Hand-over after the visit to the welding-cell builder

They build cells that weld trailer and tractor frames, and they want a floor-standing six-axis industrial arm to carry their own welding heads. They would take about 1,000 a year.

- **Payload:** 50 kg, with its centre of gravity up to 150 mm ahead of the tool flange and 150 mm off the flange's axis.
- **Reach:** 2,061 mm from the turning axis to the wrist centre.
- **Movement:** half a turn each way at the base, with no dead sector. The forearm must swing at least 250° at the elbow, because they also weld behind the arm.
- **Speed:** at least 150°/s on the three main axes and 220°/s on the three of the wrist.
- **Repeatability:** ±0.1 mm at the tool flange.
- **Fits:** existing floor plates with eight M20 threads, on 385 × 320 mm both ways; tools to ISO 9409-1-80-6-M8; an existing control cabinet with a 200 V three-phase output.
- **Surroundings:** spatter, grinding dust, IP54.
- **Customer's services:** at least eight pairs for 24 V, 1 A and one 6 mm air line to the elbow. Their torch cables, about 5 kg, need a flat rest above the elbow and forearm.
- **Upkeep:** a power cut or routine service must not lose the axis positions.
- **Transport:** by forklift, folded within 1.4 m long, 1.1 m wide and 1.7 m high, and under 650 kg with everything fitted for the move.
- **Cost:** works cost of €16,000 at most, without the cabinet.

We machine castings and cut gears. We can't grind or lap tooth flanks, and parts as large as the main castings don't fit our tumbler.

## Design

**What 50 kg does at full stretch**

I split the reach into 145 mm from the turning axis to the shoulder, an 870 mm lower arm, and a forearm of 1,025 mm that lies 210 mm above the elbow axis: 145 + 870 + √(210² + 1,025²) = 2,061 mm. I call the axes S, L, U, R, B and T, from the floor up.

The shoulder has the worst static load. The payload's centre lies √(325² + 150²) = 358 mm from the bend axis. With that line level, it hangs 870 + 1,046 + 358 = 2,274 mm out, which is 114 kg·m. The links, the cable rest and the cables add about 190 kg·m by my mass estimates. Together that is 304 × 9.81 ≈ 2,980 N·m. At the elbow I get roughly 1,150 N·m. At the wrist the payload asks 491 × 0.358 = 176 N·m of B, and of R when the wrist is bent square. T sees 491 × 0.15 = 74 N·m.

**An elbow that folds past its own motors**

A parallel link would let the elbow motor sit at the shoulder. But such a linkage locks when its bars line up, before half a turn, and I need 250°. So the elbow gets its own motor and reducer on its axis.

A forked lower arm would have to straddle the elbow casing and everything behind it. I use one arm, on one side, and crank its beam outward. Beside the wrist motors its inner face lies 171 mm from the middle plane, and the nearest motor's side lies at 155 mm. U then turns from −80° to +206°, which is 286°. The price is a tight spot: a stop boss on the beam stands at 159 mm, and the motor plate passes it at 157 mm.

**Wrist drives without wires in the wrist**

Motors at the wrist would put 8 + 5.5 + 5.5 = 19 kg about a metre further out, and their cables into the spatter. I put all three over the elbow axis. Spur gears turn a sleeve for R, a splined tube for B and a bar inside that tube for T. Mitre gears turn the corners, and three spur gears under a flat cover carry T past the bend axis.

**Reducers and motors**

One arc minute of play at S is 2,236 × 0.00029 = 0.65 mm at the flange, so multi-stage planetary boxes are out. I buy cycloidal reducers with their main bearings built in. The motors are one 200 V series, 3,000 rpm rated and 5,000 rpm maximum, with brakes and absolute encoders.

| Axis | Ratio | Motor, N·m rated | At the joint after losses | Joint rating | °/s |
|---|---|---|---|---|---|
| S | 37 × 78/20 = 144.3 | 14.3 | 1,610 | 1,500 | 180 |
| L | 161 | 23.9 | 3,080 | 3,000 | 178 |
| U | 141 | 11.8 | 1,330 | 1,300 | 178 |
| R | 52 × 2 = 104 | 4.8 | 390 | 340 | 250 |
| B | 104 | 3.2 | 250 | 230 | 250 |
| T | 51 × 72/48 = 76.5 | 3.2 | 170 | 160 | 360 |

L is the tightest in speed: 161 × 178/6 = 4,776 rpm. The forearm hangs on the R reducer's bearings. Payload, wrist and forearm tilt them with about 700 N·m, and the unit bears 1,660 N·m.

**A base that turns all the way round**

The harness has to pass through the S axis, so that reducer is hollow and its motor stands beside it on a gear pair. A fixed stop can't give ±180°, because the 40 mm dog alone takes up 10° at its radius of 230 mm. The dog therefore swings a lever, which lies down on one urethane buffer or the other, 3° beyond each end of travel.

**Iron below, aluminium above**

Base, head and lower arm are ductile iron. The beam has only about 95 mm of depth, and iron is more than twice as stiff as aluminium in the same section. Its 9 mm walls see about 15 MPa even if I put the whole shoulder moment on them, and 38 MPa at L's peak torque, far below iron's fatigue limit, so stiffness decides. Beyond the elbow every kilogram loads L and U, so casing, forearm and wrist are A356.

The cored pieces are sand castings. Their closed rooms need sand cores anyway, and €16,000 an arm leaves no money for pressure dies at 1,000 a year. The motor plate, the elbow nose and the gear cover have open shapes and are gravity die cast.

We can't grind flanks, so a quenched spur gear would keep its distortion. I hob the spur gears last, on ground seats, in tempered 42CrMo4, and send them out for nitriding. The mitres run slower and are case-hardened 16MnCr5. A shim from 0.3 to 0.7 mm sets each of them.

**One loom from the floor to six motors**

At 0.6 N·m/A the motors draw 24, 40, 20, 8, 5.3 and 5.3 A. One loom starts at two rectangular sockets on the base and rises through a tube of 62 mm bore. It twists over 652 mm of free length, then loops under the shoulder and under the elbow, outside the arm where it can be replaced. It also carries nine user pairs and a 6 × 4 air hose to the elbow.

The encoder battery sits behind a hatch in the connector plate. It has two cells, so one keeps the counts while the other is changed.

**The cable rest and the forklift**

The torch cables lie on a 10 mm aluminium plate over the elbow. It doesn't roll with the forearm. For the move, two trays folded from 8 mm plate are bolted to the head by four M12 each, with their floors 240 mm above the ground. Together they carry 585 × 9.81 = 5,740 N, rather more than half of it on the lower arm's side. Whether their bends and screws bear that on a jolting truck has still to be worked out.

**Order of assembly**

1. The S reducer and the cable tube go on the base, then the head, then the L drive.
2. The lower arm is hoisted onto the L reducer. The elbow is built on a bench and screwed to the arm.
3. The forearm comes with its wrist complete. The long shafts slide in from behind, followed by the B and T wheels, the motor plate and the motors.
4. The tested loom is threaded down the tube and fetched out through a 92 mm hand hole. The rest of it is laid on the guides.

For service, the connector plate comes about 120 mm off its seat with its wires on, and every grease room outside the sealed wrist reducers has at least one screw plug.

**Against the brief**

- **Payload:** the torque is met at U, R, B and T. L needs about 2,980 of its rated 3,000 N·m at full stretch, on estimated masses, which leaves no real reserve. To be tested once the links are weighed. If they are heavier, L needs a higher ratio, for which 150°/s leaves room. The tilting moments on all reducers but R's are still to be agreed with their supplier.
- **Reach:** met, 2,061 mm.
- **Movement:** met, ±180° at the base and 286° at the elbow with the lower arm upright; when that leans far back, the forearm has less room. The 2 mm at the stop boss lies between cast faces, whose tolerances can use it up. The boss needs a milled face, and the gap must be checked on the first castings.
- **Speed:** met, 178°/s on the slowest main axis and 250°/s on the slowest wrist axis.
- **Repeatability:** to be tested. The S gears alone leave 0.2/97.5/37 × 2,236 = 0.12 mm of free play at full stretch, or ±0.06 mm. B adds an estimated ±0.05 mm, which makes ±0.11 mm before the reducers are counted. Unground flanks and sliding splines cost me this. It shows in full when a point is approached from opposite sides. ISO 9283 measures repeatability from the same side, where the same flanks bear each time and the play drops out. The ±0.1 mm then allows the S motor 0.1/2,236 × 144.3 = 0.0065 rad, or 0.37°, far more than a servo with such an encoder strays. But no weight holds S against one flank, so the test must show that it settles on the same one at full stretch; if not, the S wheel must be split and sprung.
- **Floor plates, tool flange, 200 V:** met, with eight holes on 385 × 320 mm both ways, six M8 on 80 mm and 200 V motors. Whether the cabinet gives the currents above and reads the encoders must be asked.
- **IP54:** to be tested. Gaskets, lip seals and O-rings are in place. A spatter-proof material for the loom's sleeve and the dust cover is yet to be chosen.
- **User lines:** met, nine pairs and one 6 mm hose.
- **Cable rest:** met, from 156 mm behind the elbow to 896 mm ahead. Its tip ends 129 mm short of the bend axis, so a wide tool can strike it when the wrist is bent up, and past 90° a narrower one can too. Before release the tip must be shortened, or B's travel limited to suit their tools.
- **Upkeep:** met, with two cells that are changed one at a time. One AA cell, about 2.4 Ah, feeds the six encoders at 1 mA each for 400 hours.
- **Transport:** met in size and mass, about 1,300 × 940 × 1,504 mm and 585 kg.
- **Cost:** not costed, so open until the parts are priced. Catalogue reducers, one motor for both B and T, the same gear teeth for R and B, and sand patterns serve it.

Two more weak spots remain. The drives' peak torque presses the stops of S, L and U with up to about 22, 38 and 28 kN, which they aren't yet shown to bear, and a run at full speed is left to the controller's limits and the brakes. Should those fail, someone could be hit. The need for stops that catch such a run is missed, so before release the buffers, the parts behind them and the S dog and lever must be sized to catch the arm at full speed and full stretch with its 50 kg. That energy has still to be worked out, and with it whether large enough buffers fit beside the S lever. The model doesn't have such stops: its buffers, dog and lever and the parts behind them are meant only for the drives' peak torque. And the large castings can't be tumbled, so edges that a chamfer mill can't reach are filed by hand.

design.py (build123d, millimetres) builds the pieces and their assembly, and ends with product, the parts list, where each made piece names the folder of its shop programs. Its other words: bodies: what moves as one, the first standing still; joins: how the copies of a body hold; joints: a tree, each at 0 in the pose drawn; stops: copies that meet at the end of a range; loops: pins that close a linkage; couples: gears, screws, belts and cables; followers: pushed along until they touch; order: each copy with the way it comes from, and how far; show: about six seconds of the product at work; stands: false if it is held, hung or bolted down; mounted: what a wall, door or bench holds; pushed: stays until it is moved on; yearly: how many are made in a year; spec: the ratings, loads, sizes and flows of such a product; drives: what moves each axis; tools: tool points with their payload; harnesses: wires and cables with their ends, holds and runs, cut to length. Part 1 of 5:

FILE: design.py
"""Six-axis industrial arm, 50 kg payload, 2061 reach, folded for transport with its forklift brackets on.

The axes are S (swivel), L (shoulder), U (elbow), R (forearm roll), B (wrist bend) and T (tool flange).
In every link's frame x runs along the link and y across the robot; the lower arm lies on the -y side.
"""
import functools
import math
from bisect import bisect
from itertools import accumulate
from typing import NamedTuple

from build123d import *


PITCH = {3: 0.5, 4: 0.7, 5: 0.8, 6: 1, 8: 1.25, 10: 1.5, 12: 1.75, 16: 2}
CLEAR = {3: 3.4, 4: 4.5, 5: 5.5, 6: 6.6, 8: 9, 10: 11, 12: 13.5, 16: 17.5}
SINK = {3: 6.5, 4: 8, 5: 10, 6: 11, 8: 15, 10: 18, 12: 20, 16: 26}
CAP = {3: (5.5, 2.5), 4: (7, 3), 5: (8.5, 4), 6: (10, 5), 8: (13, 6), 10: (16, 8), 12: (18, 10), 16: (24, 14)}  # ISO 4762 head, key
WASHERS = {6: (6.4, 12, 1.6), 12: (13, 24, 2.5)}  # ISO 7089


def sense(way):
    return -1 if way[0] == "-" else 1


def point(way, level, spot=(0, 0)):
    """A spot is (y, z) on faces square to X, (x, z) on faces square to Y and (x, y) on faces square to Z."""
    u, v = spot
    return Vector({"X": (level, u, v), "Y": (u, level, v), "Z": (u, v, level)}[way[-1]])


def seated(way, level, spot=(0, 0), turn=0):
    """The place of a round piece whose own z looks that way; its own x lies at the angle turn among the spots."""
    return Plane(point(way, level, spot), point(way, 0, polar(1, turn)), point(way, sense(way))).location


def polar(radius, angle, centre=(0, 0)):
    return centre[0] + radius * math.cos(math.radians(angle)), centre[1] + radius * math.sin(math.radians(angle))


def ring(diameter, count, start=0, centre=(0, 0)):
    return [polar(diameter / 2, start + 360 * k / count, centre) for k in range(count)]


def slot_ends(spot, aim=(0, 0)):
    """Of a dowel's slot that points at another spot."""
    return ring(2 * SLOT_PLAY, 2, math.degrees(math.atan2(aim[1] - spot[1], aim[0] - spot[0])), spot)


def clusters(start, *rows):
    """Three like groups of holes, one on each post of a reducer's carrier; a row is (radius, angles)."""
    return [polar(radius, start + 120 * k + a) for k in range(3) for radius, angles in rows for a in angles]


def grid(us, vs):
    return [(u, v) for u in us for v in vs]


def shifted(spots, by):
    return [(u + by[0], v + by[1], *rest) for u, v, *rest in spots]


def rotated(spots, angle):
    return [(*tuple(Vector(u, v).rotate(Axis.Z, angle))[:2], *rest) for u, v, *rest in spots]


class Cut(NamedTuple):
    """A machined feature whose mouth lies at the level `at` and looks along `way`.
    face, strip: a round or slot-shaped flat at that level, under `depth` of stock. shelf: a strip beside a tall wall.
    seat: a flat-bottomed recess. notch: the same behind a flange, cut from the side. well: the same at the bottom of a deep box.
    fit: a finished seat with a lead-in. slot: a recess between two spots, with finished flanks.
    drill: a through hole. ream, tap: drilled `deep` if blind, else through."""
    kind: str
    way: str
    at: float
    spots: list
    d: float
    depth: float
    deep: float = 0
    pitch: float = 0


class Bolts(NamedTuple):
    """Cap screws across the joint at the level `face`. Their heads look along `way`, `grip` above it, in counterbores `sink` deep."""
    way: str
    face: float
    spots: list
    m: int
    length: int
    grip: float
    sink: float = 0
    washer: bool = False

    def on_washers(self):
        return self._replace(grip=self.grip + WASHERS[self.m][2], washer=True)

    def about(self, centre):
        return self._replace(spots=shifted(self.spots, centre))

    def holes(self):
        head = self.face + sense(self.way) * self.grip
        bores = [Cut("seat", self.way, head + sense(self.way) * self.sink, self.spots, SINK[self.m], self.sink)] if self.sink else []
        return [*bores, Cut("drill", self.way, head, self.spots, CLEAR[self.m], self.grip)]

    def from_below(self):
        """The clearance holes, drilled from the joint's face."""
        return Cut("drill", "+-"[sense(self.way) > 0] + self.way[1], self.face, self.spots, CLEAR[self.m], self.grip)

    def threads(self, through=0):
        depth = through or math.ceil(self.length - self.grip + 1.5 * PITCH[self.m])
        return [Cut("tap", self.way, self.face, self.spots, self.m, depth, 0 if through else depth + math.ceil(2 * PITCH[self.m]))]

    def places(self):
        return [seated(self.way, self.face + sense(self.way) * self.grip, spot) for spot in self.spots]


class Motor(NamedTuple):
    name: str
    square: float
    pilot: float
    circle: float
    m: int
    flange: float
    lengths: tuple  # stator, brake, encoder
    shaft: tuple  # diameter, length from the flange, end thread
    key: tuple  # width, height above the shaft
    axial: bool  # its sockets look backward
    finned: bool  # its brake is round, with fins
    kg: float
    plug: int = 23  # thread of its power socket
    plug_at: float = 24  # from the end of the stator, if it looks sideways

    def bolts(self, way, face, centre=(0, 0), turn=0):
        return Bolts(way, face, ring(self.circle, 4, 45 + turn, centre), self.m, {6: 20, 8: 25, 12: 35}[self.m], self.flange)


class Teeth(NamedTuple):
    module: float
    count: int
    angle: float = 20
    backlash: float = 0.06  # each tooth is thinned by this

    @property
    def tip(self):
        return self.module * (self.count / 2 + 1)

    @property
    def root(self):
        return self.module * (self.count / 2 - 1.25)

    @property
    def minor(self):
        """The radius that a hub for this spline is bored to."""
        return self.module * (self.count / 2 - 0.5)


class Bend(NamedTuple):
    """A bend that starts at `at` in the flat and folds what lies beyond it, along `way`; `span` is its extent."""
    way: str
    at: float
    angle: float
    span: tuple


class Sheet(NamedTuple):
    thickness: float
    corners: list = ()
    holes: list = ()  # (diameter, spots)
    bends: list = ()  # from the base outward
    radius: float = 3
    base: tuple = (0, 0)
    taps: list = ()  # (thread, spots)
    windows: list = ()
    diameter: float = 0  # of a round piece, which has no corners

    @property
    def k(self):
        return 0.38 if self.radius <= self.thickness else 0.43 if self.radius <= 3 * self.thickness else 0.5

    def allowance(self, angle):
        return math.radians(abs(angle)) * (self.radius + self.k * self.thickness)


# ---- Axes and pose
SHOULDER = (145, 540)  # L axis: ahead of S, above the floor
LOWER_ARM, ELBOW_OFFSET, FOREARM, FLANGE = 870, 210, 1025, 175
LEAN, DIP, BEND = 54.5, 20.5, 72  # lower arm back from upright, forearm below level, flange down from the forearm
ELBOW_AXIS, ARM_END, WRIST_AXIS, CENTRE = (0, -ELBOW_OFFSET), (LOWER_ARM, 0), (FOREARM, 0), [(0, 0)]

FLOOR = Location()
AT_L = Pos(SHOULDER[0], 0, SHOULDER[1])
ARM = AT_L * Rot(0, -90 - LEAN, 0)
ARM_U = ARM * Pos(LOWER_ARM, 0, 0)
AT_U = ARM_U * Rot(0, 90 + LEAN + DIP, 0)
ELBOW = AT_U * Pos(0, 0, ELBOW_OFFSET)  # on the R axis; also the forearm's frame
AT_B = ELBOW * Pos(FOREARM, 0, 0)
WRIST = AT_B * Rot(0, BEND, 0)

STOCK, DRAFT, LEAD_IN = 3, 1.5, 0.5  # on machined faces of castings; degrees; chamfer
TIGHT, SLIDE, SLIP, SPIGOT = 0.006, 0.005, 0.015, 0.06  # on the radius: a bearing's pressed ring (k5), its sliding ring (H6), sliding hubs and m6 dowels in slots, large pilots
GUIDE_THICK, GUIDE_RADIUS, PANEL_THICK = 5, 7.5, 4  # the harness guides and their bends; the plates that carry sockets
SLOT_PLAY = 1  # of a dowel along its slot, each way
CORD = 2  # of the O-rings, which are squeezed by a fifth
# All screws and plugs are set in sealing thread locker, and the fixed faces of the grease rooms in liquid gasket

# ---- Servo motors of one high-speed series, each with brake and absolute encoder
MOTOR_SPEEDS = "5000 rpm max, 3000 rpm rated"
SWIVEL_MOTOR = Motor("AC servo motor 4.5 kW 200 V, 14.3 N m rated, 36 N m peak", 174, 114.3, 200, 12, 18, (92, 74, 44), (32, 60, 8), (10, 3), False, False, 21, 40)
SHOULDER_MOTOR = SWIVEL_MOTOR._replace(name="AC servo motor 7.5 kW 200 V, 23.9 N m rated, 60 N m peak", lengths=(112, 78, 26), finned=True, kg=23, plug_at=65)
ELBOW_MOTOR = Motor("AC servo motor 3.7 kW 200 V, 11.8 N m rated, 30 N m peak", 130, 110, 145, 8, 12, (105, 55, 34), (22, 45, 6), (6, 2.5), False, False, 11)
ROLL_MOTOR = Motor("AC servo motor 1.5 kW 200 V, 4.8 N m rated, 12 N m peak", 130, 110, 145, 8, 12, (96, 56, 36), (22, 45, 6), (6, 2.5), True, True, 8)
WRIST_MOTOR = Motor("AC servo motor 1 kW 200 V, 3.2 N m rated, 8 N m peak", 100, 80, 115, 6, 10, (88, 50, 38), (16, 30, 5), (5, 2), True, False, 5.5)
PILOT_HEIGHT = 4

# ---- Gears
S_PINION, S_WHEEL = Teeth(2.5, 20, backlash=0.1), Teeth(2.5, 78, backlash=0.1)
PINION, WHEEL = Teeth(1.5, 40), Teeth(1.5, 80)  # R and B
T_PINION, T_WHEEL, WRIST_GEAR = Teeth(1.5, 48), Teeth(1.5, 72), Teeth(1.5, 30, backlash=0.04)
B_MITRE, T_MITRE = Teeth(2.5, 22, backlash=0.08), Teeth(2, 18)
# Sliding splines: the hubs are broached to size, and the play comes off the shafts' teeth. The B shaft's front one is small enough to pass its seal
T_SPLINE, B_SPLINE, B_FRONT_SPLINE, R_SPLINE = Teeth(0.8, 13, 25), Teeth(1, 23, 25, 0.08), Teeth(0.8, 27, 25, 0.08), Teeth(1, 33, 25, 0.08)
SHIM = 0.5  # one to each mitre, outside its pressed bearings; picked at assembly, from 0.3 to 0.7, to set the pair's contact and backlash
PAIR_FLOAT = 0.1  # a housing's shoulders stand closer by this than the spacer between two inner rings is long
WAVE_WASHER = (29, 34.6, 0.4, 1.7)  # bore, outside, thickness, fitted height; free, it stands 3.8 high
S_RATIO, L_RATIO, U_RATIO = 37, 161, 141
LOBES, PINS = 51, 52  # of the wrist's reducers: a carrier turns against its input by the lobes, a case with it by the pins
BEARING_SIZES = {6701: (12, 18, 4), 6001: (12, 28, 8), 6803: (17, 26, 5), 6903: (17, 30, 7), 6003: (17, 35, 10), 6807: (35, 47, 7), 6907: (35, 55, 10), 6010: (50, 80, 16), 6812: (60, 78, 10)}


def centres(a, b):
    return a.module * (a.count + b.count) / 2


# ---- Base and S axis
FOOT, FOOT_HEIGHT, BASE_TOP, DECK = 227.5, 40, 262, 182
BOX_END, BOX_HALF, BOX_TOP = -380, 115, 208
ANCHORS = [*grid((-192.5, 192.5), (-160, 160)), *grid((-160, 160), (-192.5, 192.5))]  # for M20
FOOT_PINS = grid((152,), (-152, 152))  # for the user's locating pins
HEAD_FACE, HEAD_RIM, LEDGE, HEAD_TOP, HEAD_HALF, PEDESTAL = 270, 302, 309, 336, 255, 450
S_MOTOR_ANGLE = 119
S_MOTOR = polar(centres(S_PINION, S_WHEEL), S_MOTOR_ANGLE)
S_MESH = (291, 313)
LEVER_PIVOT, LEVER_FLOOR, LEVER_THICK, LEVER_HALF, LEVER_SWING = (-335, 0), BOX_TOP + 3, 25, 15, 26
LEVER_LENGTH = 145  # lying on a buffer, it still reaches far enough under the head for the returning dog to swing it back
DOG, DOG_DIAMETER, DOG_DEPTH = (230, 0), 40, 32  # swings the lever onto a buffer 3 degrees beyond each end of S
S_BUFFER = (36, 60, 28)  # bore, outside, height
S_BUFFERS = [shifted(rotated([(85, side * (LEVER_HALF + S_BUFFER[1] / 2))], side * LEVER_SWING), LEVER_PIVOT)[0] for side in (-1, 1)]
S_DRAIN, S_DRAIN_LEVEL = polar(90, 84), DECK - 14  # grease goes in here, under the reducer, and out at the head
BASE_PLUG = Cut("tap", "+Y", 185, [(S_DRAIN[0], S_DRAIN_LEVEL)], 10, 12, 100, 1)
CONNECTOR_MIDDLE, GASKET = 104, 1.7  # the gaskets as squeezed
BULKHEAD, GLAND = -193, (0, 84)  # the wall that closes the connector box, and where the harness passes it
GLAND_FACE, GLAND_SEAT, HAND_HOLE = BULKHEAD + STOCK, 130, 92  # the gland plate's machined seat, and the hole through which a hand fetches the harness
S_CARRIER_BOLTS = Bolts("-Z", DECK, ring(180, 15), 12, 45, 24, 4)
S_CASE_BOLTS = Bolts("+Z", HEAD_FACE, [polar(130, a) for a in (*range(180, 325, 12), 48, 60, 72)], 10, 70, 54, 15)
S_WHEEL_BOLTS = Bolts("+Z", S_MESH[0], ring(98, 6), 6, 20, 10)
S_MOTOR_BOLTS = SWIVEL_MOTOR.bolts("+Z", PEDESTAL, S_MOTOR)
CONNECTOR_BOLTS = Bolts("-X", BOX_END, shifted([*grid((-103, -34, 34, 103), (-95, 95)), *grid((-103, 103), (0,))], (0, CONNECTOR_MIDDLE)), 6, 14, PANEL_THICK + GASKET)
GLAND_BOLTS = Bolts("-X", GLAND_FACE, ring(110, 6), 6, 14, PANEL_THICK + GASKET)
EARTH_FACE, EARTH_SPOT, EARTH_WASHER, EARTH_BAR, EARTH_PITCH = BULKHEAD - 12, (0, 169), 0.7, 12, 11  # on two bosses
EARTH_BOLTS = Bolts("-X", EARTH_FACE, shifted(grid((-48, 48), (0,)), EARTH_SPOT), 6, 20, EARTH_WASHER + EARTH_BAR)
EARTH_STUD = Bolts("-X", BULKHEAD, [(74, 160)], 6, 8, EARTH_WASHER)  # the base's own
FORK_SPOTS = grid((-103, 103), (281, 314))
FORK_BOLTS = [Bolts(way, sense(way) * HEAD_HALF, FORK_SPOTS, 12, 35, 8).on_washers() for way in ("-Y", "+Y")]
POST_BOLTS = Bolts("+Z", HEAD_TOP, grid((-200, -170), (-85,)), 6, 16, GUIDE_THICK).on_washers()
COLLAR = (92, HEAD_TOP + STOCK, 352)  # round the mouth of the cable tube, for the foot of the dust cover
FORK_PAD, MOUNT_HEIGHT = 333, 8
TIE_MOUNTS = [Pos(-195, 125, HEAD_RIM) * Rot(0, 0, 50), Pos(-28, 216, FORK_PAD)]  # of the branch to the L motor
MOUNT_BOLT = Bolts("+Z", 0, [(0, 15)], 4, 10, 3)
HEAD_GUIDE_BOLTS = Bolts("+Z", HEAD_TOP, grid((-168, -138), (-160, -125)), 6, 16, GUIDE_THICK).on_washers()

# ---- L and U axes, lower arm
L_CASE_FACE, L_CARRIER_FACE, L_BACK, L_MOTOR_FACE, L_MOTOR_TURN = -40, -153, 16, 60, -120
U_CASE_FACE, U_CARRIER_FACE, U_MOTOR_FACE = -80, -168, -15
L_FLOOR, L_RIM, U_FLOOR = -187, -234, -205  # the arm's faces round the screws
L_TRAVEL, L_DOG, L_BUFFER = (-90, 135), (172, 224, -62, 0), (56, 40, 20)  # the block on the arm's inner face meets a buffer half a degree beyond each end
L_BUFFERS = [AT_L * Rot(0, angle - 90, 0) * seated(way, side - sense(way) * L_BUFFER[2], ((L_DOG[0] + L_DOG[1]) / 2, L_CASE_FACE - L_BUFFER[1] / 2))
             for angle, way, side in ((L_TRAVEL[0] - 0.5, "-Z", L_DOG[3]), (L_TRAVEL[1] + 0.5, "+Z", L_DOG[2]))]
L_BUFFER_BOLTS = Bolts("+Z", 0, grid((-16, 16), (0,)), 6, 14, 5, L_BUFFER[2] - 5)
L_CASE_BOLTS = Bolts("-Y", L_CASE_FACE, ring(296, 16, 11.25), 10, 45, 25)
L_MOTOR_BOLTS = SHOULDER_MOTOR.bolts("+Y", L_MOTOR_FACE, turn=L_MOTOR_TURN)
L_ARM_BOLTS = Bolts("-Y", L_CARRIER_FACE, clusters(0, (112, (-30, -18, -6, 6, 18, 30))), 10, 40, 22, 52)
L_BIG_BOLTS = Bolts("-Y", L_CARRIER_FACE, clusters(0, (86, (-9.5, 9.5))), 16, 40, 17, 17)
U_CASE_BOLTS = Bolts("-Y", U_CASE_FACE, ring(221, 16, 11.25), 8, 40, 22)
U_MOTOR_BOLTS = ELBOW_MOTOR.bolts("+Y", U_MOTOR_FACE)
U_ARM_BOLTS = Bolts("-Y", U_CARRIER_FACE, clusters(60, (51, (0,)), (71, (-16, 0, 16)), (82, (-28, 28))), 10, 45, 25, 13)
# Its seats centre the arm on the carriers. Their dowels only set the angle, so each lies in a slot that points at the axis, under a sight hole
L_DOWELS, U_DOWELS = [polar(102, a) for a in (120, 240)], [polar(85, a) for a in (-53, 53)]
HEAD_PLUGS = [Cut("tap", "+Z", HEAD_TOP, [(20, -92)], 10, 18, pitch=1),
              Cut("tap", "+Y", L_BACK - STOCK, [polar(110, 60, SHOULDER)], 10, 19, pitch=1)]
PEDESTAL_PLUG = Cut("tap", "+Y", S_MOTOR[1] + 72, [(S_MOTOR[0], 376)], 10, 38, pitch=1)
ARM_PLUGS = [Cut("tap", "-Y", L_FLOOR + 3, [(-57, 0)], 10, 31, pitch=1), Cut("tap", "-Y", U_FLOOR + 5, [(LOWER_ARM + 77, 0)], 10, 32, pitch=1)]
ARM_PARTING, ARM_WALL, CORE_HOLES = 186, 9, grid((290, 590), (0,))
ARM_HUBS = (152, 118)  # their radii at the parting
# Two lugs on each hub clamp it while its seat and dowel slots are cut, and are then milled off to a flat
CLAMP_LUGS = [(centre, radius, side * angle) for centre, radius, angle in zip((*CENTRE, ARM_END), ARM_HUBS, (135, 60)) for side in (-1, 1)]
LUG_HALF, LUG_THICK, LUG_STUB = 18, 16, 0.5
# along the arm, half its width, inner and outer face from the middle plane
ARM_ROWS = [(30, 137, 86, 228), (80, 125, 86, 236), (140, 108, 90, 244), (220, 94, 112, 250), (300, 89, 146, 255), (400, 87, 164, 259),
            (520, 87, 171, 262), (660, 88, 172, 264), (740, 93, 172, 260), (790, 102, 171, 242), (830, 106, 170, 216), (860, 104, 170, 200)]
SHOULDER_PAD, ELBOW_PAD = -258, -266
# the two steps in which each flank swells into the shoulder hub
ARM_STEPS = [[(15, 144, 104, 219), (80, 130, 104, 222), (140, 112.5, 110, 226), (220, 96, 134, 228), (320, 83, 166, 222)],
             [(15, 148, 130, 202), (80, 135, 130, 204), (140, 117, 136, 207), (220, 97.5, 156, 208), (290, 83, 172, 204)]]
SHOULDER_PLATE_BOLTS = Bolts("-Y", SHOULDER_PAD, grid((272,), (-45, 45)), 6, 14, 3).on_washers()
ELBOW_PLATE_BOLTS = Bolts("-Y", ELBOW_PAD, grid((536,), (-40, 40)), 6, 14, 3).on_washers()
ARM_VENTS = [Cut("drill", "-Y", at, grid((x,), (-14, 14)), 6.6, 16) for x, at in ((276, -254), (594, ELBOW_PAD - STOCK))]
RIM_BOSSES, ELBOW_BOSSES = [polar(133, a) for a in (90, 150, 210, 270)], [polar(107, a, ARM_END) for a in (-32, -88)]
ARM_TAPS = [Cut("tap", "+Y", L_CASE_FACE, [(186, -44), (186, -20), (208, -32)], 5, 8, 11), Cut("tap", "+Y", -171.5, grid((668, 692), (-36, -16)), 5, 11),
            Cut("tap", "+Y", -175, [(700, 98), (714, 98), (707, 109)], 4, 7, 10)]  # for the zeroing gauges

# ---- Elbow: three motors round the R axis
PLATE_BACK, PLATE_FACE, R_MOTOR_FACE, CASING_FRONT, CASING_SIDE, CASING_WALL = 80, 100, 68, 228, -150, 180
R_MOTOR, B_MOTOR, T_MOTOR = ring(2 * centres(PINION, WHEEL), 3, 180)
GEAR_CASE = [(-148, -70, 12), (-11, -70, 3), (-11, -136, 14), (101, -136, 22), (101, 136, 22), (-15, 136, 22), (-55, 95, 30), (-148, 95, 12)]
GEAR_ROOM = [(-132, -50, 16), (-44, -50, 10), (-22, -64, 20), (0, -66, 8), (0, -117, 16), (88, -117, 20), (88, -36, 10), (76, -22, 10), (76, 14, 10), (88, 28, 10), (88, 119, 20),
             (4, 119, 20), (-48, 68, 30), (-132, 68, 16)]
PLATE_BOLTS = Bolts("-X", PLATE_FACE, [(-135, 82), (-62, 80), (-18, 108), (20, 126), (70, 126), (86, 0), (70, -126), (20, -126), (-58, -60), (-122, -60)], 6, 25, 12, 23)
# The motor plate has a round hole for the dowel near the R axis, and for the far one a slot that points at it
PLATE_DOWELS = [(-100, 80), (88, -18)]
R_MOTOR_BOLTS = ROLL_MOTOR.bolts("-X", R_MOTOR_FACE, R_MOTOR)
B_MOTOR_BOLTS, T_MOTOR_BOLTS = (WRIST_MOTOR.bolts("-X", PLATE_BACK, spot) for spot in (B_MOTOR, T_MOTOR))
NOSE_BOLTS = Bolts("+X", CASING_FRONT, ring(198, 8, 22.5), 8, 30, 14)
R_SEAT, R_INPUT, R_OUTPUT, NOSE_WEB, NOSE_FRONT = 302, 292, 368, 18, 336
R_FIXED_BOLTS = Bolts("-X", R_SEAT, ring(92, 12), 10, 35, NOSE_WEB)
R_SLEEVE_BOLTS = Bolts("-X", R_INPUT, ring(56, 6), 4, 12, 6)
ROLL_POINTER_BOLTS = Bolts("+Y", 77, grid((299,), (-7, 7)), 3, 6, 1.5)
# A bridge across the gear room carries the B wheel; each of its two ears has a dowel between two screws, one in a round hole and one in a slot
BRIDGE_SEAT, BRIDGE_THICK, BRIDGE_TURN, EAR_RADIUS, EAR_ANGLE = 145, 8, -14, 86, 56
BRIDGE_DOWELS, BRIDGE_SPOTS = ([spot for side in (-1, 1) for spot in rotated(grid((EAR_RADIUS,), across), side * EAR_ANGLE)] for across in ((0,), (-14, 14)))
BRIDGE_BOLTS = Bolts("-X", BRIDGE_SEAT, rotated(BRIDGE_SPOTS, BRIDGE_TURN), 6, 20, BRIDGE_THICK)
WHEEL_CARTRIDGE_BOLTS = Bolts("+Z", BRIDGE_SEAT, ring(67, 4, 45), 4, 12, 6)
FOREARM_ANGLES = [45 + 90 * k + a for k in range(4) for a in (-18, -6, 6, 18)]
FOREARM_BOLTS = Bolts("+X", R_OUTPUT, [polar(71, a) for a in FOREARM_ANGLES], 6, 55, 45, 12)
GUIDE_BOLTS = Bolts("-Y", CASING_SIDE, grid((140, 178), (-50, 55)), 6, 16, GUIDE_THICK).on_washers()
TOP_GUIDE_BOLTS = Bolts("-Y", CASING_SIDE, grid((129, 162), (83,)), 6, 16, GUIDE_THICK).on_washers()
USER_FACE = 103
USER_BOLTS = Bolts("+Y", USER_FACE, grid((125,), (-15, 15, 90)), 6, 12, 4)
# Two posts between the B and T motors carry the guide to which the harness's branches are tied
REAR_POST, REAR_SPOTS = (13, 220), [(35, 15), (66, -15)]  # across flats, length
REAR_STUDS = Cut("tap", "-X", PLATE_BACK, REAR_SPOTS, 8, 12, 15)
REAR_BOLTS = Bolts("-X", PLATE_BACK - REAR_POST[1], REAR_SPOTS, 6, 16, GUIDE_THICK).on_washers()
U_STOP, U_STOP_SPIGOT = (134, -86), (22, 20)  # its spot; diameter and depth of its seat
U_BUFFER_BOLT = Bolts("-Y", CASING_SIDE + U_STOP_SPIGOT[1], [U_STOP], 10, 50, U_STOP_SPIGOT[1] + 9)
CASING_PLUGS = [Cut("tap", "-Y", -125, [(210, 0)], 10, 12, 50, 1), Cut("tap", "+Y", USER_FACE, [(127, -70)], 10, 15, pitch=1)]
U_DRAIN = Cut("tap", "-X", -123, [(-58, -ELBOW_OFFSET)], 10, 12, 44, 1)
SUPPORT, POST_FOOT = 185, 126  # underside of the support plate and of its posts, above the R axis
EAR_BOLTS = Bolts("+Z", SUPPORT, grid((90,), (-22, 12)), 8, 25, 10)
SUPPORT_BOLTS = Bolts("+Z", POST_FOOT, grid((208,), (0, 50)), 8, 80, SUPPORT + 10 - POST_FOOT)
TAIL_BOLTS = Bolts("-Z", SUPPORT + 30, grid((-18, 6), (-125, 125)), 5, 35, 30)

# ---- Wrist
B_FACE, YOKE, B_FLANGE, B_COVER, B_CAP = 56, 59, 75, 95, 117  # round side
TRUNNION_FACE, CHEEK_IN, CHEEK_OUT, COVER_TOP, CARTRIDGE_FACE = -43, -46, -84, -110, -72  # flat side
NOSE_END, T_FLOOR, T_FACE, T_OUTPUT = FOREARM + 40, 115, 132, 164
STUD_FACE, CHEEK_BEARING = CHEEK_OUT + 3, CHEEK_OUT + 3.2  # the idler stud's flange also keeps the cheek bearing in
MITRE_CARTRIDGE, LOCK_LEVEL, LOCK_TIP = (35, 74), 50, 28.5  # from the B axis, but the tip from the R axis; two cone points draw the cartridge onto its shim
LOCK_TAP = Cut("tap", "-Z", -53, [(FOREARM - LOCK_LEVEL, 0)], 8, 23)
LOCK_TURNS = [Rot(angle, 0, 0) for angle in (-45, -135)]
IDLER = (centres(WRIST_GEAR, WRIST_GEAR), 0)
SECOND = (2 * IDLER[0], 0)  # the second cross shaft
B_ANGLES = (64, 82, 100, 118)
B_FIXED_BOLTS = Bolts("-Y", B_FACE, [polar(61, a) for a in (-10, 10, *B_ANGLES)], 6, 20, 9, 8)
B_THROUGH_BOLTS = Bolts("+Y", B_FACE, [polar(51, -a) for a in B_ANGLES], 6, 50, 36, 6.5)  # behind the cheek, so driven through the carrier
STUD_BOLT = Bolts("-Y", STUD_FACE, [IDLER], 5, 30, 14.2)
B_COVER_BOLTS = Bolts("+Y", B_FLANGE, ring(165, 14), 6, 40, 26, 16)
B_CAP_BOLTS = Bolts("+Y", B_CAP, ring(92, 16), 4, 8, 2.5, 4.5)
TRUNNION_BOLTS = Bolts("-Y", TRUNNION_FACE, ring(49, 4, 45), 4, 40, 33, 8)
CARTRIDGE_BOLTS = Bolts("-Y", CARTRIDGE_FACE, ring(49, 4, 45), 4, 12, 5, 7)
COVER_BOLTS = Bolts("-Y", CHEEK_OUT, [*grid((-32,), (-36, 36)), *grid((113,), (-34, 34)), *grid((45,), (-40, 40))], 5, 20, 11, 16)
T_CASE_BOLTS = Bolts("+X", T_FACE, ring(113, 8, 22.5), 5, 25, 15, 13)
FLANGE_BOLTS = Bolts("+X", T_OUTPUT, [polar(32, a + side) for a in range(90, 360, 60) for side in (-12, 12)], 6, 12, 4.5, 6.5)
COVER_PLUG = Cut("tap", "-Y", COVER_TOP + 2, [(78, 0)], 10, 7, pitch=1)
CAP_PLUG = Cut("tap", "+Y", B_CAP + 7, CENTRE, 10, 10, pitch=1)
NOSE_PLUGS = [Cut("tap", way, sense(way) * 40, [WRIST_AXIS], 10, 10, pitch=1) for way in ("-Z", "+Z")]  # grease inlet and outlet of the forearm's mitres
WRIST_PLUGS = [Cut("tap", way, sense(way) * 64, [(T_FLOOR - 3, 0)], 10, 10, 22, 1) for way in ("-Z", "+Z")]  # and of the wrist's
POINTER_BOLTS = Bolts("-Y", -58.5, grid((140,), (-11, 11)), 3, 6, 1.5)

# ---- Harness fittings
TRUNK, BUNDLE, WRAP, SADDLE_SPAN, SADDLE_THICK = 36, 29.5, 42, 64, 2  # the harness in the gland and on the arm, the rubber wrap under a saddle, the saddle's screws


# ---- Modelling steps; each works on the part that is being built

def level(axis, at):
    return {"X": Plane.YZ.offset(at), "Y": Plane.XZ.offset(-at), "Z": Plane.XY.offset(at)}[axis]


def outline(plane, corners):
    """A closed sketch through corners (u, v) or (u, v, radius)."""
    clockwise = sum(a[0] * b[1] - a[1] * b[0] for a, b in zip(corners, [*corners[1:], corners[0]])) < 0
    with BuildSketch(plane, mode=Mode.PRIVATE) as sketch:
        Polygon(*[c[:2] for c in corners[::-1 if clockwise else 1]], align=None)
        for c in corners:
            if len(c) > 2 and c[2]:
                fillet(sketch.vertices().sort_by_distance((c[0], c[1], 0))[0], c[2])
    return sketch.sketch


def merged(radius, discs, *outlines):
    """One flat sketch of discs (spot, radius) and outlines; where these cross, the corner gets the radius."""
    with BuildSketch(mode=Mode.PRIVATE) as sketch:
        add([*(Pos(*spot) * Face(Wire.make_circle(r)) for spot, r in discs), *(outline(Plane.XY, corners) for corners in outlines)])
        edges = sketch.face().outer_wire().order_edges()
        kinks = [a @ 1 for a, b in zip(edges, [*edges[1:], edges[0]]) if (a % 1).get_angle(b % 0) > 1]
        fillet([sketch.vertices().sort_by_distance(kink)[0] for kink in kinks], radius)
    return sketch.sketch


def oblong(u0, u1, v0, v1, radius=0):
    return [(u0, v0, radius), (u1, v0, radius), (u1, v1, radius), (u0, v1, radius)]


def both_sides(half):
    """An outline that is symmetric about v = 0, from its upper half."""
    return [*half, *[(c[0], -c[1], *c[2:]) for c in reversed(half) if c[1]]]


def pad(axis, start, end, corners, draft=0, edge=0, mode=Mode.ADD):
    """An outline extruded from one level to another; it narrows by the draft, and its far edge is rounded."""
    plane, way = level(axis, start), point(axis, 1 if end > start else -1)
    face = (plane * corners if isinstance(corners, Sketch) else outline(plane, corners)).face()
    with BuildPart(mode=Mode.PRIVATE) as block:
        extrude(face if face.normal_at().dot(way) > 0 else -face, abs(end - start), taper=draft)
        if edge:
            fillet(block.faces().sort_by(Axis((0, 0, 0), way))[-1].edges(), edge)
    add(block.part, mode=mode)


def turned(axis, profile, centre=(0, 0), mode=Mode.ADD):
    """A profile of corners (radius, level) or (radius, level, fillet), revolved about an axis through the spot centre."""
    origin, along, out = point(axis, 0, centre), point(axis, 1), point(axis, 0, (1, 0))
    revolve(outline(Plane(origin, out, out.cross(along)), profile).faces(), Axis(origin, along), mode=mode)


def boss(axis, start, end, spots, d, edge=2, draft=2 * DRAFT):
    top = d / 2 - abs(end - start) * math.tan(math.radians(draft))
    with BuildPart(mode=Mode.PRIVATE) as one:
        turned(axis, [(0, start), (d / 2, start), (top, end, edge), (0, end)])
    add([Pos(point(axis, 0, spot)) * one.part for spot in spots])


def inside_corners(part):
    sides = {}
    for face in part.faces():
        for edge in face.edges():
            sides.setdefault(edge, []).append((face, edge))
    return [edge for edge, pair in sides.items() if len(pair) == 2
            and pair[0][0].normal_at(edge @ 0.5).cross(pair[1][0].normal_at(edge @ 0.5)).dot(pair[0][1] % 0.5) < -0.2]


def blend(part, radius):
    """Fillets the inside corners that the last feature has left."""
    new = set(part.edges(Select.LAST))
    fillet([edge for edge in inside_corners(part) if edge in new], radius)


def stepped(outside, inside=((0,),)):
    """The profile of a turned piece from its steps (diameter, from, to); a bore (diameter,) runs right through."""
    ends = outside[0][1], outside[-1][2]
    side = lambda steps: [(step[0] / 2, z) for step in steps for z in (step[1:] or ends)]
    return side(outside) + side(inside)[::-1]


def chamfered(profile, size=LEAD_IN, beyond=0):
    """The profile with a lead-in on each square outside corner, beyond a radius, that has room for one."""
    points, out = [Vector(*p) for p in profile], []
    for before, here, after in zip(points[-1:] + points, points, points[1:] + points[:1]):
        a, b = here - before, after - here
        if here.X > beyond and abs(a.dot(b)) < 1e-6 and a.cross(b).Z > 0 and min(a.length, b.length) > 2.5 * size:
            out += [here - a.normalized() * size, here + b.normalized() * size]
        else:
            out.append(here)
    return [(p.X, p.Y) for p in out]


def cutter(cut):
    """The room that one hole of a cut takes, with its mouth on z = 0."""
    r, depth = cut.d / 2, cut.depth
    if cut.kind == "face":
        wall = [(r, depth + 1), (r, 0)]
    elif cut.kind == "fit":
        wall = [(r + LEAD_IN, 0), (r, -LEAD_IN), (r, -depth)]
    elif cut.kind in ("seat", "notch", "well"):
        wall = [(r, 0), (r, -depth)]
    elif cut.deep:
        core = r - (0.15 if cut.kind == "ream" else (cut.pitch or PITCH[cut.d]) / 2)
        wall = [(r, 0), (r, -depth), (core, -depth), (core, -cut.deep), (0, -cut.deep - core * math.tan(math.radians(20)))]
    else:
        past = depth + {"tap": 2 * (cut.pitch or PITCH.get(cut.d, 0)), "ream": 2}.get(cut.kind, 0.5)
        wall = [(r, 0), (r, -past), (0, -past - r * math.tan(math.radians(20)))]
    with BuildPart(mode=Mode.PRIVATE) as hole:
        turned("Z", [(0, wall[0][1]), *wall, *([(0, wall[-1][1])] if wall[-1][0] else [])])
    return hole.part


def machine(cuts, frame=FLOOR):
    rooms = []
    for cut in cuts:
        if cut.kind in ("strip", "shelf", "slot"):
            a, b = (Vector(*spot) for spot in cut.spots)
            with BuildSketch(level(cut.way[1], cut.at), mode=Mode.PRIVATE) as swept:
                SlotCenterPoint((a + b) / 2, b, cut.d)
            rooms.append(extrude(swept.sketch, -cut.depth if cut.kind == "slot" else cut.depth + 1, dir=point(cut.way, sense(cut.way)), mode=Mode.PRIVATE))
        else:
            hole = cutter(cut)
            rooms += [seated(cut.way, cut.at, spot) * hole for spot in cut.spots]
    if rooms:
        add([frame * room for room in rooms], mode=Mode.SUBTRACT)


def machined(blank, cuts, slanted=(), frames=()):
    """The slanted cuts are made once in each of the frames."""
    with BuildPart() as piece:
        add(blank)
        machine(cuts)
        for frame in frames:
            machine(slanted, frame)
    return piece.part


def half_tooth(teeth, radius, count=None):
    """Half the angle, in degrees, that an involute tooth takes at a radius."""
    count, angle = count or teeth.count, math.radians(teeth.angle)
    pitch = teeth.module * count / 2
    there = math.acos(min(1, pitch * math.cos(angle) / radius))
    return math.degrees(math.pi / 2 / count - teeth.backlash / 2 / pitch + math.tan(angle) - angle - math.tan(there) + there)


def tooth_outline(teeth):
    """A tooth lies on +x, and runs on a little past the tip."""
    step = 180 / teeth.count
    foot = max(teeth.root, teeth.module * teeth.count / 2 * math.cos(math.radians(teeth.angle)))
    radii = (teeth.root, foot, (foot + teeth.tip) / 2, teeth.tip + 0.1)
    edges = []
    for k in range(teeth.count):
        rising, falling, following = ([polar(r, 2 * step * tooth + side * half_tooth(teeth, r)) for r in radii] for tooth, side in ((k, -1), (k, 1), (k + 1, -1)))
        edges += [Edge.make_three_point_arc(*flank[1:]) for flank in (rising, falling)] + [Edge.make_line(*flank[:2]) for flank in (rising, falling) if foot > teeth.root]
        edges += [Edge.make_line(rising[-1], falling[-1]), Edge.make_line(falling[0], following[0])]
    return Wire.combine(edges)[0]


def cut_teeth(teeth, start, end):
    """Involute gaps along z."""
    gaps = Face(Wire.make_circle(teeth.tip + 0.4), [tooth_outline(teeth)])
    extrude(Pos(0, 0, start) * gaps, end - start, dir=(0, 0, 1), mode=Mode.SUBTRACT)


def spline_hole(teeth, start, end):
    """The gaps of a hub, for the unthinned teeth of its shaft."""
    extrude(Pos(0, 0, start) * Face(tooth_outline(teeth._replace(backlash=0))), end - start, dir=(0, 0, 1), mode=Mode.SUBTRACT)


def mitre_flank(teeth, side):
    """Root, pitch and top point of one flank of the gap on +x, on the back cone; the apex is the origin."""
    m, r, count = teeth.module, teeth.module * teeth.count / 2, teeth.count * math.sqrt(2)
    pitch, points = m * count / 2, []
    for radius in (pitch - 1.2 * m, pitch, pitch + 1.1 * m):
        up, across = polar(radius, side * (180 / count - half_tooth(teeth, radius, count)))
        points.append(Vector(r + (up - pitch) / math.sqrt(2), across, r - (up - pitch) / math.sqrt(2)))
    return points


def mitre_rim(teeth, front, back):
    """The blank's outline from its flat front over the face cone and the back cone."""
    r, tip = teeth.module * teeth.count / 2, teeth.module / math.sqrt(2)
    return [(front * (r + tip) / (r - tip), front), (r + tip, r - tip), (2 * r - back, back)]


def cut_mitre_teeth(teeth):
    """Straight bevel gaps that run to the apex; a tooth lies on +x."""
    sections = []
    for size in (0.55, 1.08):
        left, right = ([p * size for p in mitre_flank(teeth, side)] for side in (-1, 1))
        sections.append(Wire([Edge.make_three_point_arc(*left), Edge.make_line(left[2], right[2]), Edge.make_three_point_arc(*right[::-1]), Edge.make_line(right[0], left[0])]))
    gap = Solid.make_loft(sections, ruled=True)
    add([Rot(0, 0, 360 * (k + 0.5) / teeth.count) * gap for k in range(teeth.count)], mode=Mode.SUBTRACT)


def keyway(width, reach, start, end):
    pad("Z", start, end, oblong(0, reach, -width / 2, width / 2), mode=Mode.SUBTRACT)


def grooves(rows):
    for d, start, end in rows:
        turned("Z", oblong(d / 2, d / 2 + 4, start, end), mode=Mode.SUBTRACT)


def hexagon(across, start, end, mode=Mode.ADD):
    pad("Z", start, end, ring(across / math.cos(math.pi / 6), 6), mode=mode)


def bend_way(bend):
    return point(bend.way, sense(bend.way))


def bend_axis(sheet, bend):
    height = sheet.thickness + sheet.radius if bend.angle > 0 else -sheet.radius
    return Axis(point(bend.way, bend.at) + Vector(0, 0, height), bend_way(bend).cross(Vector(0, 0, 1)))


def fold(sheet, bend):
    """The move that a bend gives to the flat beyond it."""
    axis = bend_axis(sheet, bend)
    return Pos(axis.position) * Location((0, 0, 0), axis.direction, bend.angle) * Pos(-axis.position - bend_way(bend) * sheet.allowance(bend.angle))


def on_sheet(sheet, spot):
    """The place, on the folded piece, of a spot on the flat's upper face."""
    place = Pos(*spot, sheet.thickness)
    for bend in reversed(sheet.bends):
        if (Vector(*spot) - point(bend.way, bend.at)).dot(bend_way(bend)) > 0:
            place = fold(sheet, bend) * place
    return place


def folded(sheet):
    """A sheet piece: the flat with its holes, then each bend, the outermost first."""
    t = sheet.thickness
    with BuildPart() as piece:
        if sheet.diameter:
            turned("Z", oblong(0, sheet.diameter / 2, 0, t))
        else:
            pad("Z", 0, t, sheet.corners)
        for window in sheet.windows:
            pad("Z", 0, t, window, mode=Mode.SUBTRACT)
        machine([Cut("drill", "+Z", t, spots, d, t) for d, spots in (*sheet.holes, *sheet.taps)])
        for bend in reversed(sheet.bends):
            way, start = bend_way(bend), point(bend.way, bend.at)
            with BuildPart(mode=Mode.PRIVATE) as zone:
                pad(bend.way[1], bend.at, bend.at + sense(bend.way) * sheet.allowance(bend.angle), oblong(*bend.span, 0, t))
            section = zone.faces().sort_by(Axis(start, way))[0]
            stays, flange = (piece.part - zone.part).solids().sort_by_distance(section.center())
            add(stays, mode=Mode.REPLACE)
            revolve(section, bend_axis(sheet, bend) if bend.angle > 0 else -bend_axis(sheet, bend), abs(bend.angle))
            add(fold(sheet, bend) * flange)
    return piece.part


def section(x, half, low, high, mid, power):
    """A full oval across X: half wide at the height mid, from low to high. Both halves lean in from mid by the draft."""
    edges = []
    for rise in (high - mid, low - mid):
        lean, fine = abs(rise) * math.tan(math.radians(DRAFT)), []
        for k in range(401):
            c, s = polar(1, k * 180 / 400)
            up = abs(s) ** (2 / power) if 0 < k < 400 else 0
            fine.append(Vector(x, (half - lean * up) * math.copysign(abs(c) ** (2 / power), c), mid + rise * up))
        run = [0, *accumulate((b - a).length for a, b in zip(fine, fine[1:]))]
        spots = [(bisect(run, run[-1] * k / 16) - 1, run[-1] * k / 16) for k in range(1, 16)]
        points = [fine[0], *(fine[i] + (fine[i + 1] - fine[i]) * ((s - run[i]) / (run[i + 1] - run[i])) for i, s in spots), fine[-1]]
        ways = [Vector(0, -lean, way * rise).normalized() * (run[-1] / 16) for way in (1, -1)]
        edges.append(Edge.make_spline(points, ways, parameters=list(range(17)), scale=False))
    return Wire(edges)


def evenly(rows, count=24):
    """Rows at even steps, on curves that pass through the given ones and never overshoot them."""
    steps = [b[0] - a[0] for a, b in zip(rows, rows[1:])]
    rates = [[(v - u) / h for u, v in zip(a, b)] for a, b, h in zip(rows, rows[1:], steps)]
    slopes = [rates[0], *([2 * p * q / (p + q) if p * q > 0 else 0 for p, q in zip(a, b)] for a, b in zip(rates, rates[1:])), rates[-1]]
    out = []
    for i in range(count):
        s, k = i * sum(steps) / (count - 1), 0
        while k < len(steps) - 1 and s > steps[k]:
            s, k = s - steps[k], k + 1
        t, h = s / steps[k], steps[k]
        out.append([(1 + 2 * t) * (1 - t) ** 2 * a + t * (1 - t) ** 2 * h * p + t * t * (3 - 2 * t) * b + t * t * (t - 1) * h * q
                    for a, b, p, q in zip(rows[k], rows[k + 1], slopes[k], slopes[k + 1])])
    return out


# ---- Castings: the body as the pattern has it, the room that cores leave, and the machined features

BOX_TAPS = Cut("tap", "+Z", BOX_TOP + 5, grid((-360,), (-96, 96)), 6, 10, 13)  # for the user's fittings


@functools.cache
def base_body():
    corner = [(215, 95, 30), (FOOT, 125, 30), (FOOT, 190, 30), (190, FOOT, 30), (125, FOOT, 30), (95, 215, 30)]
    with BuildPart() as base:
        turned("Z", [(0, 20), (196, 20), (180, 225, 60), (178, BASE_TOP, 5), (0, BASE_TOP)])
        pad("Z", -STOCK, BOX_TOP, oblong(BOX_END - 2 * STOCK, -120, -BOX_HALF - 3, BOX_HALF + 3, 5), 1, 3)
        pad("Z", -STOCK, FOOT_HEIGHT, [spot for a in range(0, 360, 90) for spot in rotated(corner, a)], DRAFT, 8)
        blend(base, 8)
        boss("Z", BOX_TOP - 1, LEVER_FLOOR + STOCK, [LEVER_PIVOT], 46)
        for side in (-1, 1):
            pad("Z", BOX_TOP - 1, BOX_TAPS.at, oblong(-374, -314, side * 84, side * 109, 4), 10, 1.5)
        boss("Z", BOX_TOP - 1, BOX_TOP + S_BUFFER[2], S_BUFFERS, S_BUFFER[0] + 1.5, 3, DRAFT)
        blend(base, 2.5)
    return base.part


@functools.cache
def base_room():
    with BuildPart() as room:
        turned("Z", [(0, -30), (176, -30), (178, -STOCK), (177, 50), (168, 154, 15), (0, 154)])
        pad("X", BOX_END - 40, BULKHEAD, oblong(-95, 95, 18, 190, 14), edge=10)
        turned("X", oblong(0, HAND_HOLE / 2, BULKHEAD - 20, -120), GLAND)
        for spot in EARTH_BOLTS.spots:
            turned("X", [(0, EARTH_FACE), (8.5, EARTH_FACE, 2), (10, BULKHEAD), (0, BULKHEAD)], spot, Mode.SUBTRACT)
        turned("Z", [(0, 150), (58, 150), (28, 174), (28, DECK + 7), (158, DECK + 7, 10), (162, BASE_TOP + 1), (160, BASE_TOP + 30), (0, BASE_TOP + 30)])
    return room.part


BASE_DRAINS = Cut("drill", "+Z", DECK + 7, ring(280, 4, 45), 6.6, 35)
BASE_JIG = [BASE_DRAINS, *GLAND_BOLTS.about(GLAND).threads(), *EARTH_BOLTS.threads(), *EARTH_STUD.threads(), BASE_PLUG, BOX_TAPS]

BASE_CUTS = [
    *BASE_JIG, Cut("strip", "-Z", 0, [(-300, 0), (200, 0)], 500, STOCK),
    *S_CARRIER_BOLTS.holes(), Cut("drill", "-Z", 0, ANCHORS, 22, FOOT_HEIGHT), Cut("ream", "-Z", 0, FOOT_PINS, 12, FOOT_HEIGHT),
    Cut("seat", "+Z", DECK + 7, CENTRE, 236, STOCK), Cut("fit", "+Z", DECK + 4, CENTRE, 216, 4), Cut("fit", "+Z", DECK, CENTRE, 80, 5), Cut("seat", "+Z", DECK - 5, CENTRE, 72, 10),
    Cut("face", "+Z", LEVER_FLOOR, [LEVER_PIVOT], 50, STOCK), Cut("tap", "+Z", LEVER_FLOOR, [LEVER_PIVOT], 12, 21), Cut("drill", "+Z", DECK, [S_DRAIN], 8, DECK - S_DRAIN_LEVEL),
    Cut("strip", "-X", BOX_END, grid((-BOX_HALF, BOX_HALF), (CONNECTOR_MIDDLE,)), 230, 2 * STOCK), *CONNECTOR_BOLTS.threads(),
    Cut("well", "-X", GLAND_FACE - 12, [GLAND], GLAND_SEAT, 12),
]


def make_base():
    return machined(base_body() - base_room(), BASE_CUTS)


HEAD_FOOT = HEAD_FACE - STOCK
# height, from and to in x, from and to in y, corner
NECK_OF_HEAD = [(300, 48, 252, -47, 135, 34), (322, 58, 236, -38, 88, 27), (352, 62, 232, -35, 58, 21), (388, 56, 240, -34, 42, 17), (425, 32, 262, -34, 30, 14), (462, 14, 278, -33, 14, 12)]


CORNER_TAPS = Cut("tap", "+Z", HEAD_RIM + 2, [(160, -195), (205, -168)], 8, HEAD_RIM + 2 - HEAD_FOOT)  # for the user's fittings


def abutments():
    """Under the two L buffers: a bracket on the back of the tower, and a wedge on the front of its neck."""
    inner, outer, half = 1 - L_BUFFER[0] / 2, L_BUFFER[0] / 2 + 3, L_BUFFER[1] / 2 + 2
    with BuildPart(mode=Mode.PRIVATE) as bracket:
        pad("Y", -half, half, [(inner, 0, 2), (outer, 0, 2), (outer, -30, 8), (inner, -48, 3)], edge=1.5)
        pad("Y", 2 - half, -70, [(-50, 0, 2), (outer, 0, 2), (outer, -30, 8), (inner, -48, 20), (-50, -60, 2)], edge=1.5)
    with BuildPart(mode=Mode.PRIVATE) as wedge:
        pad("Y", 45, -half, [(inner, 0, 2), (outer, 0, 2), (outer, -32, 2), (inner, -90, 2)], edge=1.5)
    return bracket.part, wedge.part


@functools.cache
def head_body():
    (x, z), top = SHOULDER, HEAD_TOP + STOCK
    with BuildPart(mode=Mode.PRIVATE) as tower:
        turned("Y", [(0, L_CASE_FACE - STOCK), (167, L_CASE_FACE - STOCK), (165, L_BACK, 8), (0, L_BACK)], SHOULDER)
        pad("Y", 0, L_MOTOR_FACE + STOCK, [(*polar(128, L_MOTOR_TURN + 45 + a, SHOULDER), 24) for a in range(0, 360, 90)], DRAFT)
        blend(tower, 10)
        pad("Y", -20, 4, [(x, 690), (x + 84, 660), (x + 84, 739, 5), (x + 52, 739, 2), (x + 52, 730, 2), (x + 40, 730, 2), (x + 40, 739, 2), (x, 739, 5)])  # zero mark lug
        blend(tower, 3)
        pad("Y", 8, L_BACK + 12, oblong(x - 10, x + 10, 625, 697, 4), DRAFT, 2)  # rib from the motor's pad to the rim
    with BuildPart(mode=Mode.PRIVATE) as pedestal:
        boss("Z", 290, HEAD_RIM, [S_MOTOR], 234, 0)
        pad("Z", 295, 430, merged(16, [(S_MOTOR, 66)], *[[(*polar(r, a + side, S_MOTOR), edge) for r, side, edge in ((50, -35, 1), (111, -11, 20), (111, 11, 20), (50, 35, 1))] for a in (45, 135, 225)]))
        blend(pedestal, 10)
        pad("Z", PEDESTAL + STOCK, 420, [(*polar(124, 45 + a, S_MOTOR), 19) for a in range(0, 360, 90)], DRAFT, 3)
        blend(pedestal, 3)
    with BuildPart() as head:
        pad("Z", HEAD_FOOT, HEAD_RIM, both_sides([(-262, 100, 220), (-140, 232, 140), (130, 232, 120), (236, 178, 55), (264, 50, 300)]), DRAFT, 6)
        pad("Z", 295, top, merged(20, [((0, 0), 153)], [(-217, -15, 12), (-217, -122, 12), (-174, -176, 12), (-120, -176, 12), (-100, -15, 12)]), 4, 3)  # with the pad for post and guide
        blend(head, 6)
        for side in (-1, 1):
            pad("Z", HEAD_FOOT, FORK_PAD, oblong(-125, 125, side * 200, side * (HEAD_HALF + 4), 10), DRAFT, 4)  # for the forklift brackets
            blend(head, 5)
            pad("Z", 340, LEDGE, oblong(-10, 80, side * 218, side * 290, 10), DRAFT, 3, Mode.SUBTRACT)
        loft([outline(level("Z", height), oblong(*sizes)) for height, *sizes in NECK_OF_HEAD])
        turned("Z", [(0, HEAD_RIM + 1), (10, HEAD_RIM + 1, 2), (12, 330), (0, 330)], (188, 106), Mode.SUBTRACT)  # recess in the neck's foot
        boss("Z", top - 1, COLLAR[2], CENTRE, COLLAR[0] + 0.3, 1.5, 1)
        add(tower.part)
        add(pedestal.part)
        boss("Y", PEDESTAL_PLUG.at - 12, PEDESTAL_PLUG.at, PEDESTAL_PLUG.spots, 24)
        pad("Z", HEAD_RIM - 2, CORNER_TAPS.at, [(146, -207, 6), (168, -207, 10), (218, -176, 8), (218, -152, 6), (146, -152, 6)], 10, 1)
        add([place * part for place, part in zip(L_BUFFERS, abutments())])
    return head.part


@functools.cache
def head_room():
    with BuildPart() as room:
        turned("Z", [(0, 235), (106, 235), (108, HEAD_FOOT), (105, 318, 4), (39, 318), (39, 365), (0, 365)])
        turned("Z", [(0, 285), (34, 285, 4), (36, 480), (0, 480)], S_MOTOR)
        turned("Y", [(0, -70), (131, -70), (131, -23), (122, -23), (120, -6, 5), (54, -6, 5), (54, 90), (0, 90)], SHOULDER)
        pad("Z", 235, 340, oblong(160, 198, -24, 58, 16), 3, 8)
        pad("Z", 300, 338, oblong(120, 204, -20, 54, 16), 3, 8)
        pad("Z", 334, 388, oblong(78, 220, -12, 28, 16), 3, 8)
        pad("Z", 235, 314, [(-160, -30, 10), (-206, -30, 10), (-206, -120, 10), (-166, -168, 10), (-126, -168, 10), (-118, -109, 10)], 3, 6)
        for side in (-1, 1):
            pad("Z", 235, 284, oblong(-100, 110, side * 165, side * 212, 16), DRAFT, 5)
        pad("Z", 235, 284, oblong(-215, -160, -15, 120, 16), DRAFT, 5)
    return room.part


HEAD_TAPS = Cut("tap", "+Z", HEAD_RIM, [(-232, 60), (-165, 175), (195, 165), (-238, -40)], 8, HEAD_RIM - HEAD_FOOT)
HEAD_JIG = [HEAD_TAPS, CORNER_TAPS, PEDESTAL_PLUG, Cut("tap", "+Z", LEDGE, grid((12, 58), (-240, 240)), 8, 16, 20), Cut("drill", "-Y", -20, [(168, 724), (211, 704)], 10, 24)]
HEAD_CUTS = [
    *HEAD_JIG, Cut("seat", "-Z", HEAD_FOOT, CENTRE, 290, STOCK), Cut("fit", "-Z", HEAD_FACE, CENTRE, 228, 11), Cut("fit", "-Z", 318, CENTRE, 90, 11), Cut("fit", "-Z", HEAD_FOOT, [DOG], DOG_DIAMETER, DOG_DEPTH),
    *[Cut("shelf", "+Z", PEDESTAL, shifted([(-160, side), (71, side)], S_MOTOR), 125, STOCK) for side in (-26, 26)],
    Cut("fit", "+Z", PEDESTAL, [S_MOTOR], SWIVEL_MOTOR.pilot, 6), Cut("fit", "+Z", PEDESTAL - 6, [S_MOTOR], 80 + 2 * SLIDE, 58),
    *S_MOTOR_BOLTS.threads(), Cut("strip", "+Z", HEAD_TOP, [(-185, -30), (-165, -130)], 124, STOCK),
    S_CASE_BOLTS.holes()[0], S_CASE_BOLTS.from_below(), *POST_BOLTS.threads(), *HEAD_GUIDE_BOLTS.threads(),
    Cut("face", "-Y", L_CASE_FACE, [SHOULDER], 340, STOCK), Cut("fit", "-Y", L_CASE_FACE, [SHOULDER], 270, 20), *L_CASE_BOLTS.about(SHOULDER).threads(),
    Cut("drill", "-Y", L_CASE_FACE, L_CASE_BOLTS.about(SHOULDER).spots[:8], 8.5, L_BACK - L_CASE_FACE),
    Cut("face", "+Y", L_MOTOR_FACE, [SHOULDER], 240, STOCK), Cut("fit", "+Y", L_MOTOR_FACE, [SHOULDER], SHOULDER_MOTOR.pilot, 6), *L_MOTOR_BOLTS.about(SHOULDER).threads(),
    *[Cut("seat", c.way, c.at + sense(c.way) * STOCK, c.spots, 18, STOCK) for c in HEAD_PLUGS], *HEAD_PLUGS,
    *[cut for bolts in FORK_BOLTS for cut in (Cut("strip", bolts.way, bolts.face, [(-130, 300), (130, 300)], 76, 4), *bolts.threads())],
]


def make_head():
    return machined(machined(head_body() - head_room(), HEAD_CUTS, L_BUFFER_BOLTS.threads(), L_BUFFERS), [], MOUNT_BOLT.threads(), TIE_MOUNTS)


def arm_loft(rows, wall=0):
    return Solid.make_loft([Plane.XZ * section(x, half - wall, inner + wall, outer - wall, ARM_PARTING + wall, 7) for x, half, inner, outer in rows])


@functools.cache
def arm_body():
    part = -ARM_PARTING
    with BuildPart() as arm:
        add(arm_loft(evenly(ARM_ROWS)))
        for rows in ARM_STEPS:
            add(arm_loft(evenly(rows, 10)))
        pad("Y", -280, U_FLOOR + 0.5, oblong(764, 1000, -84, 84, 66), 9, 0, Mode.SUBTRACT)
        turned("Y", [(0, -80), (149, -80, 3), (ARM_HUBS[0], part), (148, L_RIM + 2, 6), (0, L_RIM + 2)])
        turned("Y", [(0, -114), (116, -114, 3), (ARM_HUBS[1], part), (102, U_FLOOR, 10), (0, U_FLOOR)], ARM_END)
        turned("Y", [(0, L_FLOOR), (126, L_FLOOR, 8), (144, -270), (0, -270)], mode=Mode.SUBTRACT)
        turned("Y", [(0, -70), (141, -70), (138, L_CARRIER_FACE + 5, 3), (123, L_CARRIER_FACE + 5), (120, L_CARRIER_FACE + 2), (48, L_CARRIER_FACE + 2), (45, -170, 5), (0, -170)], mode=Mode.SUBTRACT)
        turned("Y", [(0, -110), (106, -110), (104, U_CARRIER_FACE + 5, 2), (90, U_CARRIER_FACE + 5), (87, U_CARRIER_FACE + 2), (39, U_CARRIER_FACE + 2), (37, -183, 5), (0, -183)], ARM_END, Mode.SUBTRACT)
        boss("Y", L_FLOOR + 2, L_RIM, RIM_BOSSES, 36, 3, 8)
        boss("Y", part + 1, U_FLOOR + 5, ELBOW_BOSSES, 21)
        for bolts in (SHOULDER_PLATE_BOLTS, ELBOW_PLATE_BOLTS):
            boss("Y", bolts.face + 20, bolts.face - STOCK, bolts.spots, 24)
        for lug, inner, outer in (([(712, -80), (722, -126, 4), (768, -126, 4), (790, -90)], -157, -204),  # meets the elbow's buffer
                                  ([(655, 80), (675, 118, 5), (725, 118, 5), (745, 85)], -175, -215),
                                  ([(170, 90), (180, 132, 5), (222, 132, 5), (250, 80)], -140, -196)):
            with BuildPart(mode=Mode.PRIVATE) as halves:
                pad("Y", part, inner, lug, DRAFT, 2)
                pad("Y", part, outer, lug, DRAFT, 2)
            add(halves.part)
        boss("Y", ELBOW_PAD + 6, ARM_VENTS[1].at, ARM_VENTS[1].spots, 18)
        pad("Y", part, part - 26, oblong(-152.5, -140, -20, 20, 2), 1)  # where the gate is cut off
        boss("Y", -178, -159, [(690, 26)], 28)  # meets the buffer at the other end of travel
        pad("Y", -135, L_CASE_FACE, oblong(L_DOG[0] - 1, L_DOG[1] + 1, L_DOG[2] - 1, L_DOG[3] + 1, 6), 1, 2)
    return arm.part


@functools.cache
def arm_room():
    with BuildPart() as room:
        add(arm_loft([row for row in evenly(ARM_ROWS) if 135 <= row[0] <= 755], ARM_WALL))
        turned("Y", [(0, -70), (152, -70), (158, -270), (0, -270)], mode=Mode.SUBTRACT)
        pad("Y", -80, -135, oblong(120, L_DOG[1] + 6, L_DOG[2] - 6, L_DOG[3] + 6, 12), 3, 6, Mode.SUBTRACT)  # ties the stop block to the hub
        for spot in CORE_HOLES:
            turned("Y", [(0, -205), (38, -205), (35, -100), (0, -100)], spot)
        for bolts in (SHOULDER_PLATE_BOLTS, ELBOW_PLATE_BOLTS):
            for spot in bolts.spots:
                turned("Y", [(0, bolts.face), (14, bolts.face), (11, bolts.face + 20, 4), (0, bolts.face + 20)], spot, Mode.SUBTRACT)
    return room.part


ARM_CUTS = [
    *ARM_VENTS, Cut("fit", "+Y", L_CARRIER_FACE + 5, CENTRE, 250, 5), Cut("fit", "+Y", U_CARRIER_FACE + 5, [ARM_END], 184, 5),
    *L_ARM_BOLTS.holes(), *L_BIG_BOLTS.holes(), *U_ARM_BOLTS.about(ARM_END).holes(),
    Cut("drill", "+Y", L_CARRIER_FACE, L_DOWELS, 7.5, 34), Cut("drill", "+Y", U_CARRIER_FACE, shifted(U_DOWELS, ARM_END), 7.5, 37),
    *[Cut("slot", "+Y", face, shifted(slot_ends(spot), hub), 8 + 2 * SLIP, 11)
      for face, spots, hub in ((L_CARRIER_FACE, L_DOWELS, (0, 0)), (U_CARRIER_FACE, U_DOWELS, ARM_END)) for spot in spots],
    Cut("seat", "-Y", L_FLOOR, ARM_PLUGS[0].spots, 24, 3), Cut("seat", "-Y", U_FLOOR, ARM_PLUGS[1].spots, 24, 5), *ARM_PLUGS,
    *[Cut("strip", "+Y", face - 3, [start, *plug.spots], 11, 3)  # leads the grease to the middle of the reducer
      for face, start, plug in zip((L_CARRIER_FACE, U_CARRIER_FACE), ((-40, 0), (LOWER_ARM + 32, 0)), ARM_PLUGS)],
    *ARM_TAPS, Cut("tap", "-Y", L_RIM, RIM_BOSSES, 6, 12, 15), Cut("tap", "-Y", U_FLOOR + 2, ELBOW_BOSSES, 6, 15, 18),
    *[cut for bolts in (SHOULDER_PLATE_BOLTS, ELBOW_PLATE_BOLTS) for cut in (Cut("face", "-Y", bolts.face, bolts.spots, 28, STOCK), *bolts.threads())],
]


def clamp_lugs(out, draft=0):
    with BuildPart() as lugs:
        for centre, radius, angle in CLAMP_LUGS:
            pad("Y", -ARM_PARTING, LUG_THICK - ARM_PARTING, shifted(rotated(oblong(radius - 8, radius + out, -LUG_HALF, LUG_HALF), angle), centre), draft)
    return lugs.part


def make_lower_arm():
    return machined(arm_body() + clamp_lugs(LUG_STUB) - arm_room(), ARM_CUTS)
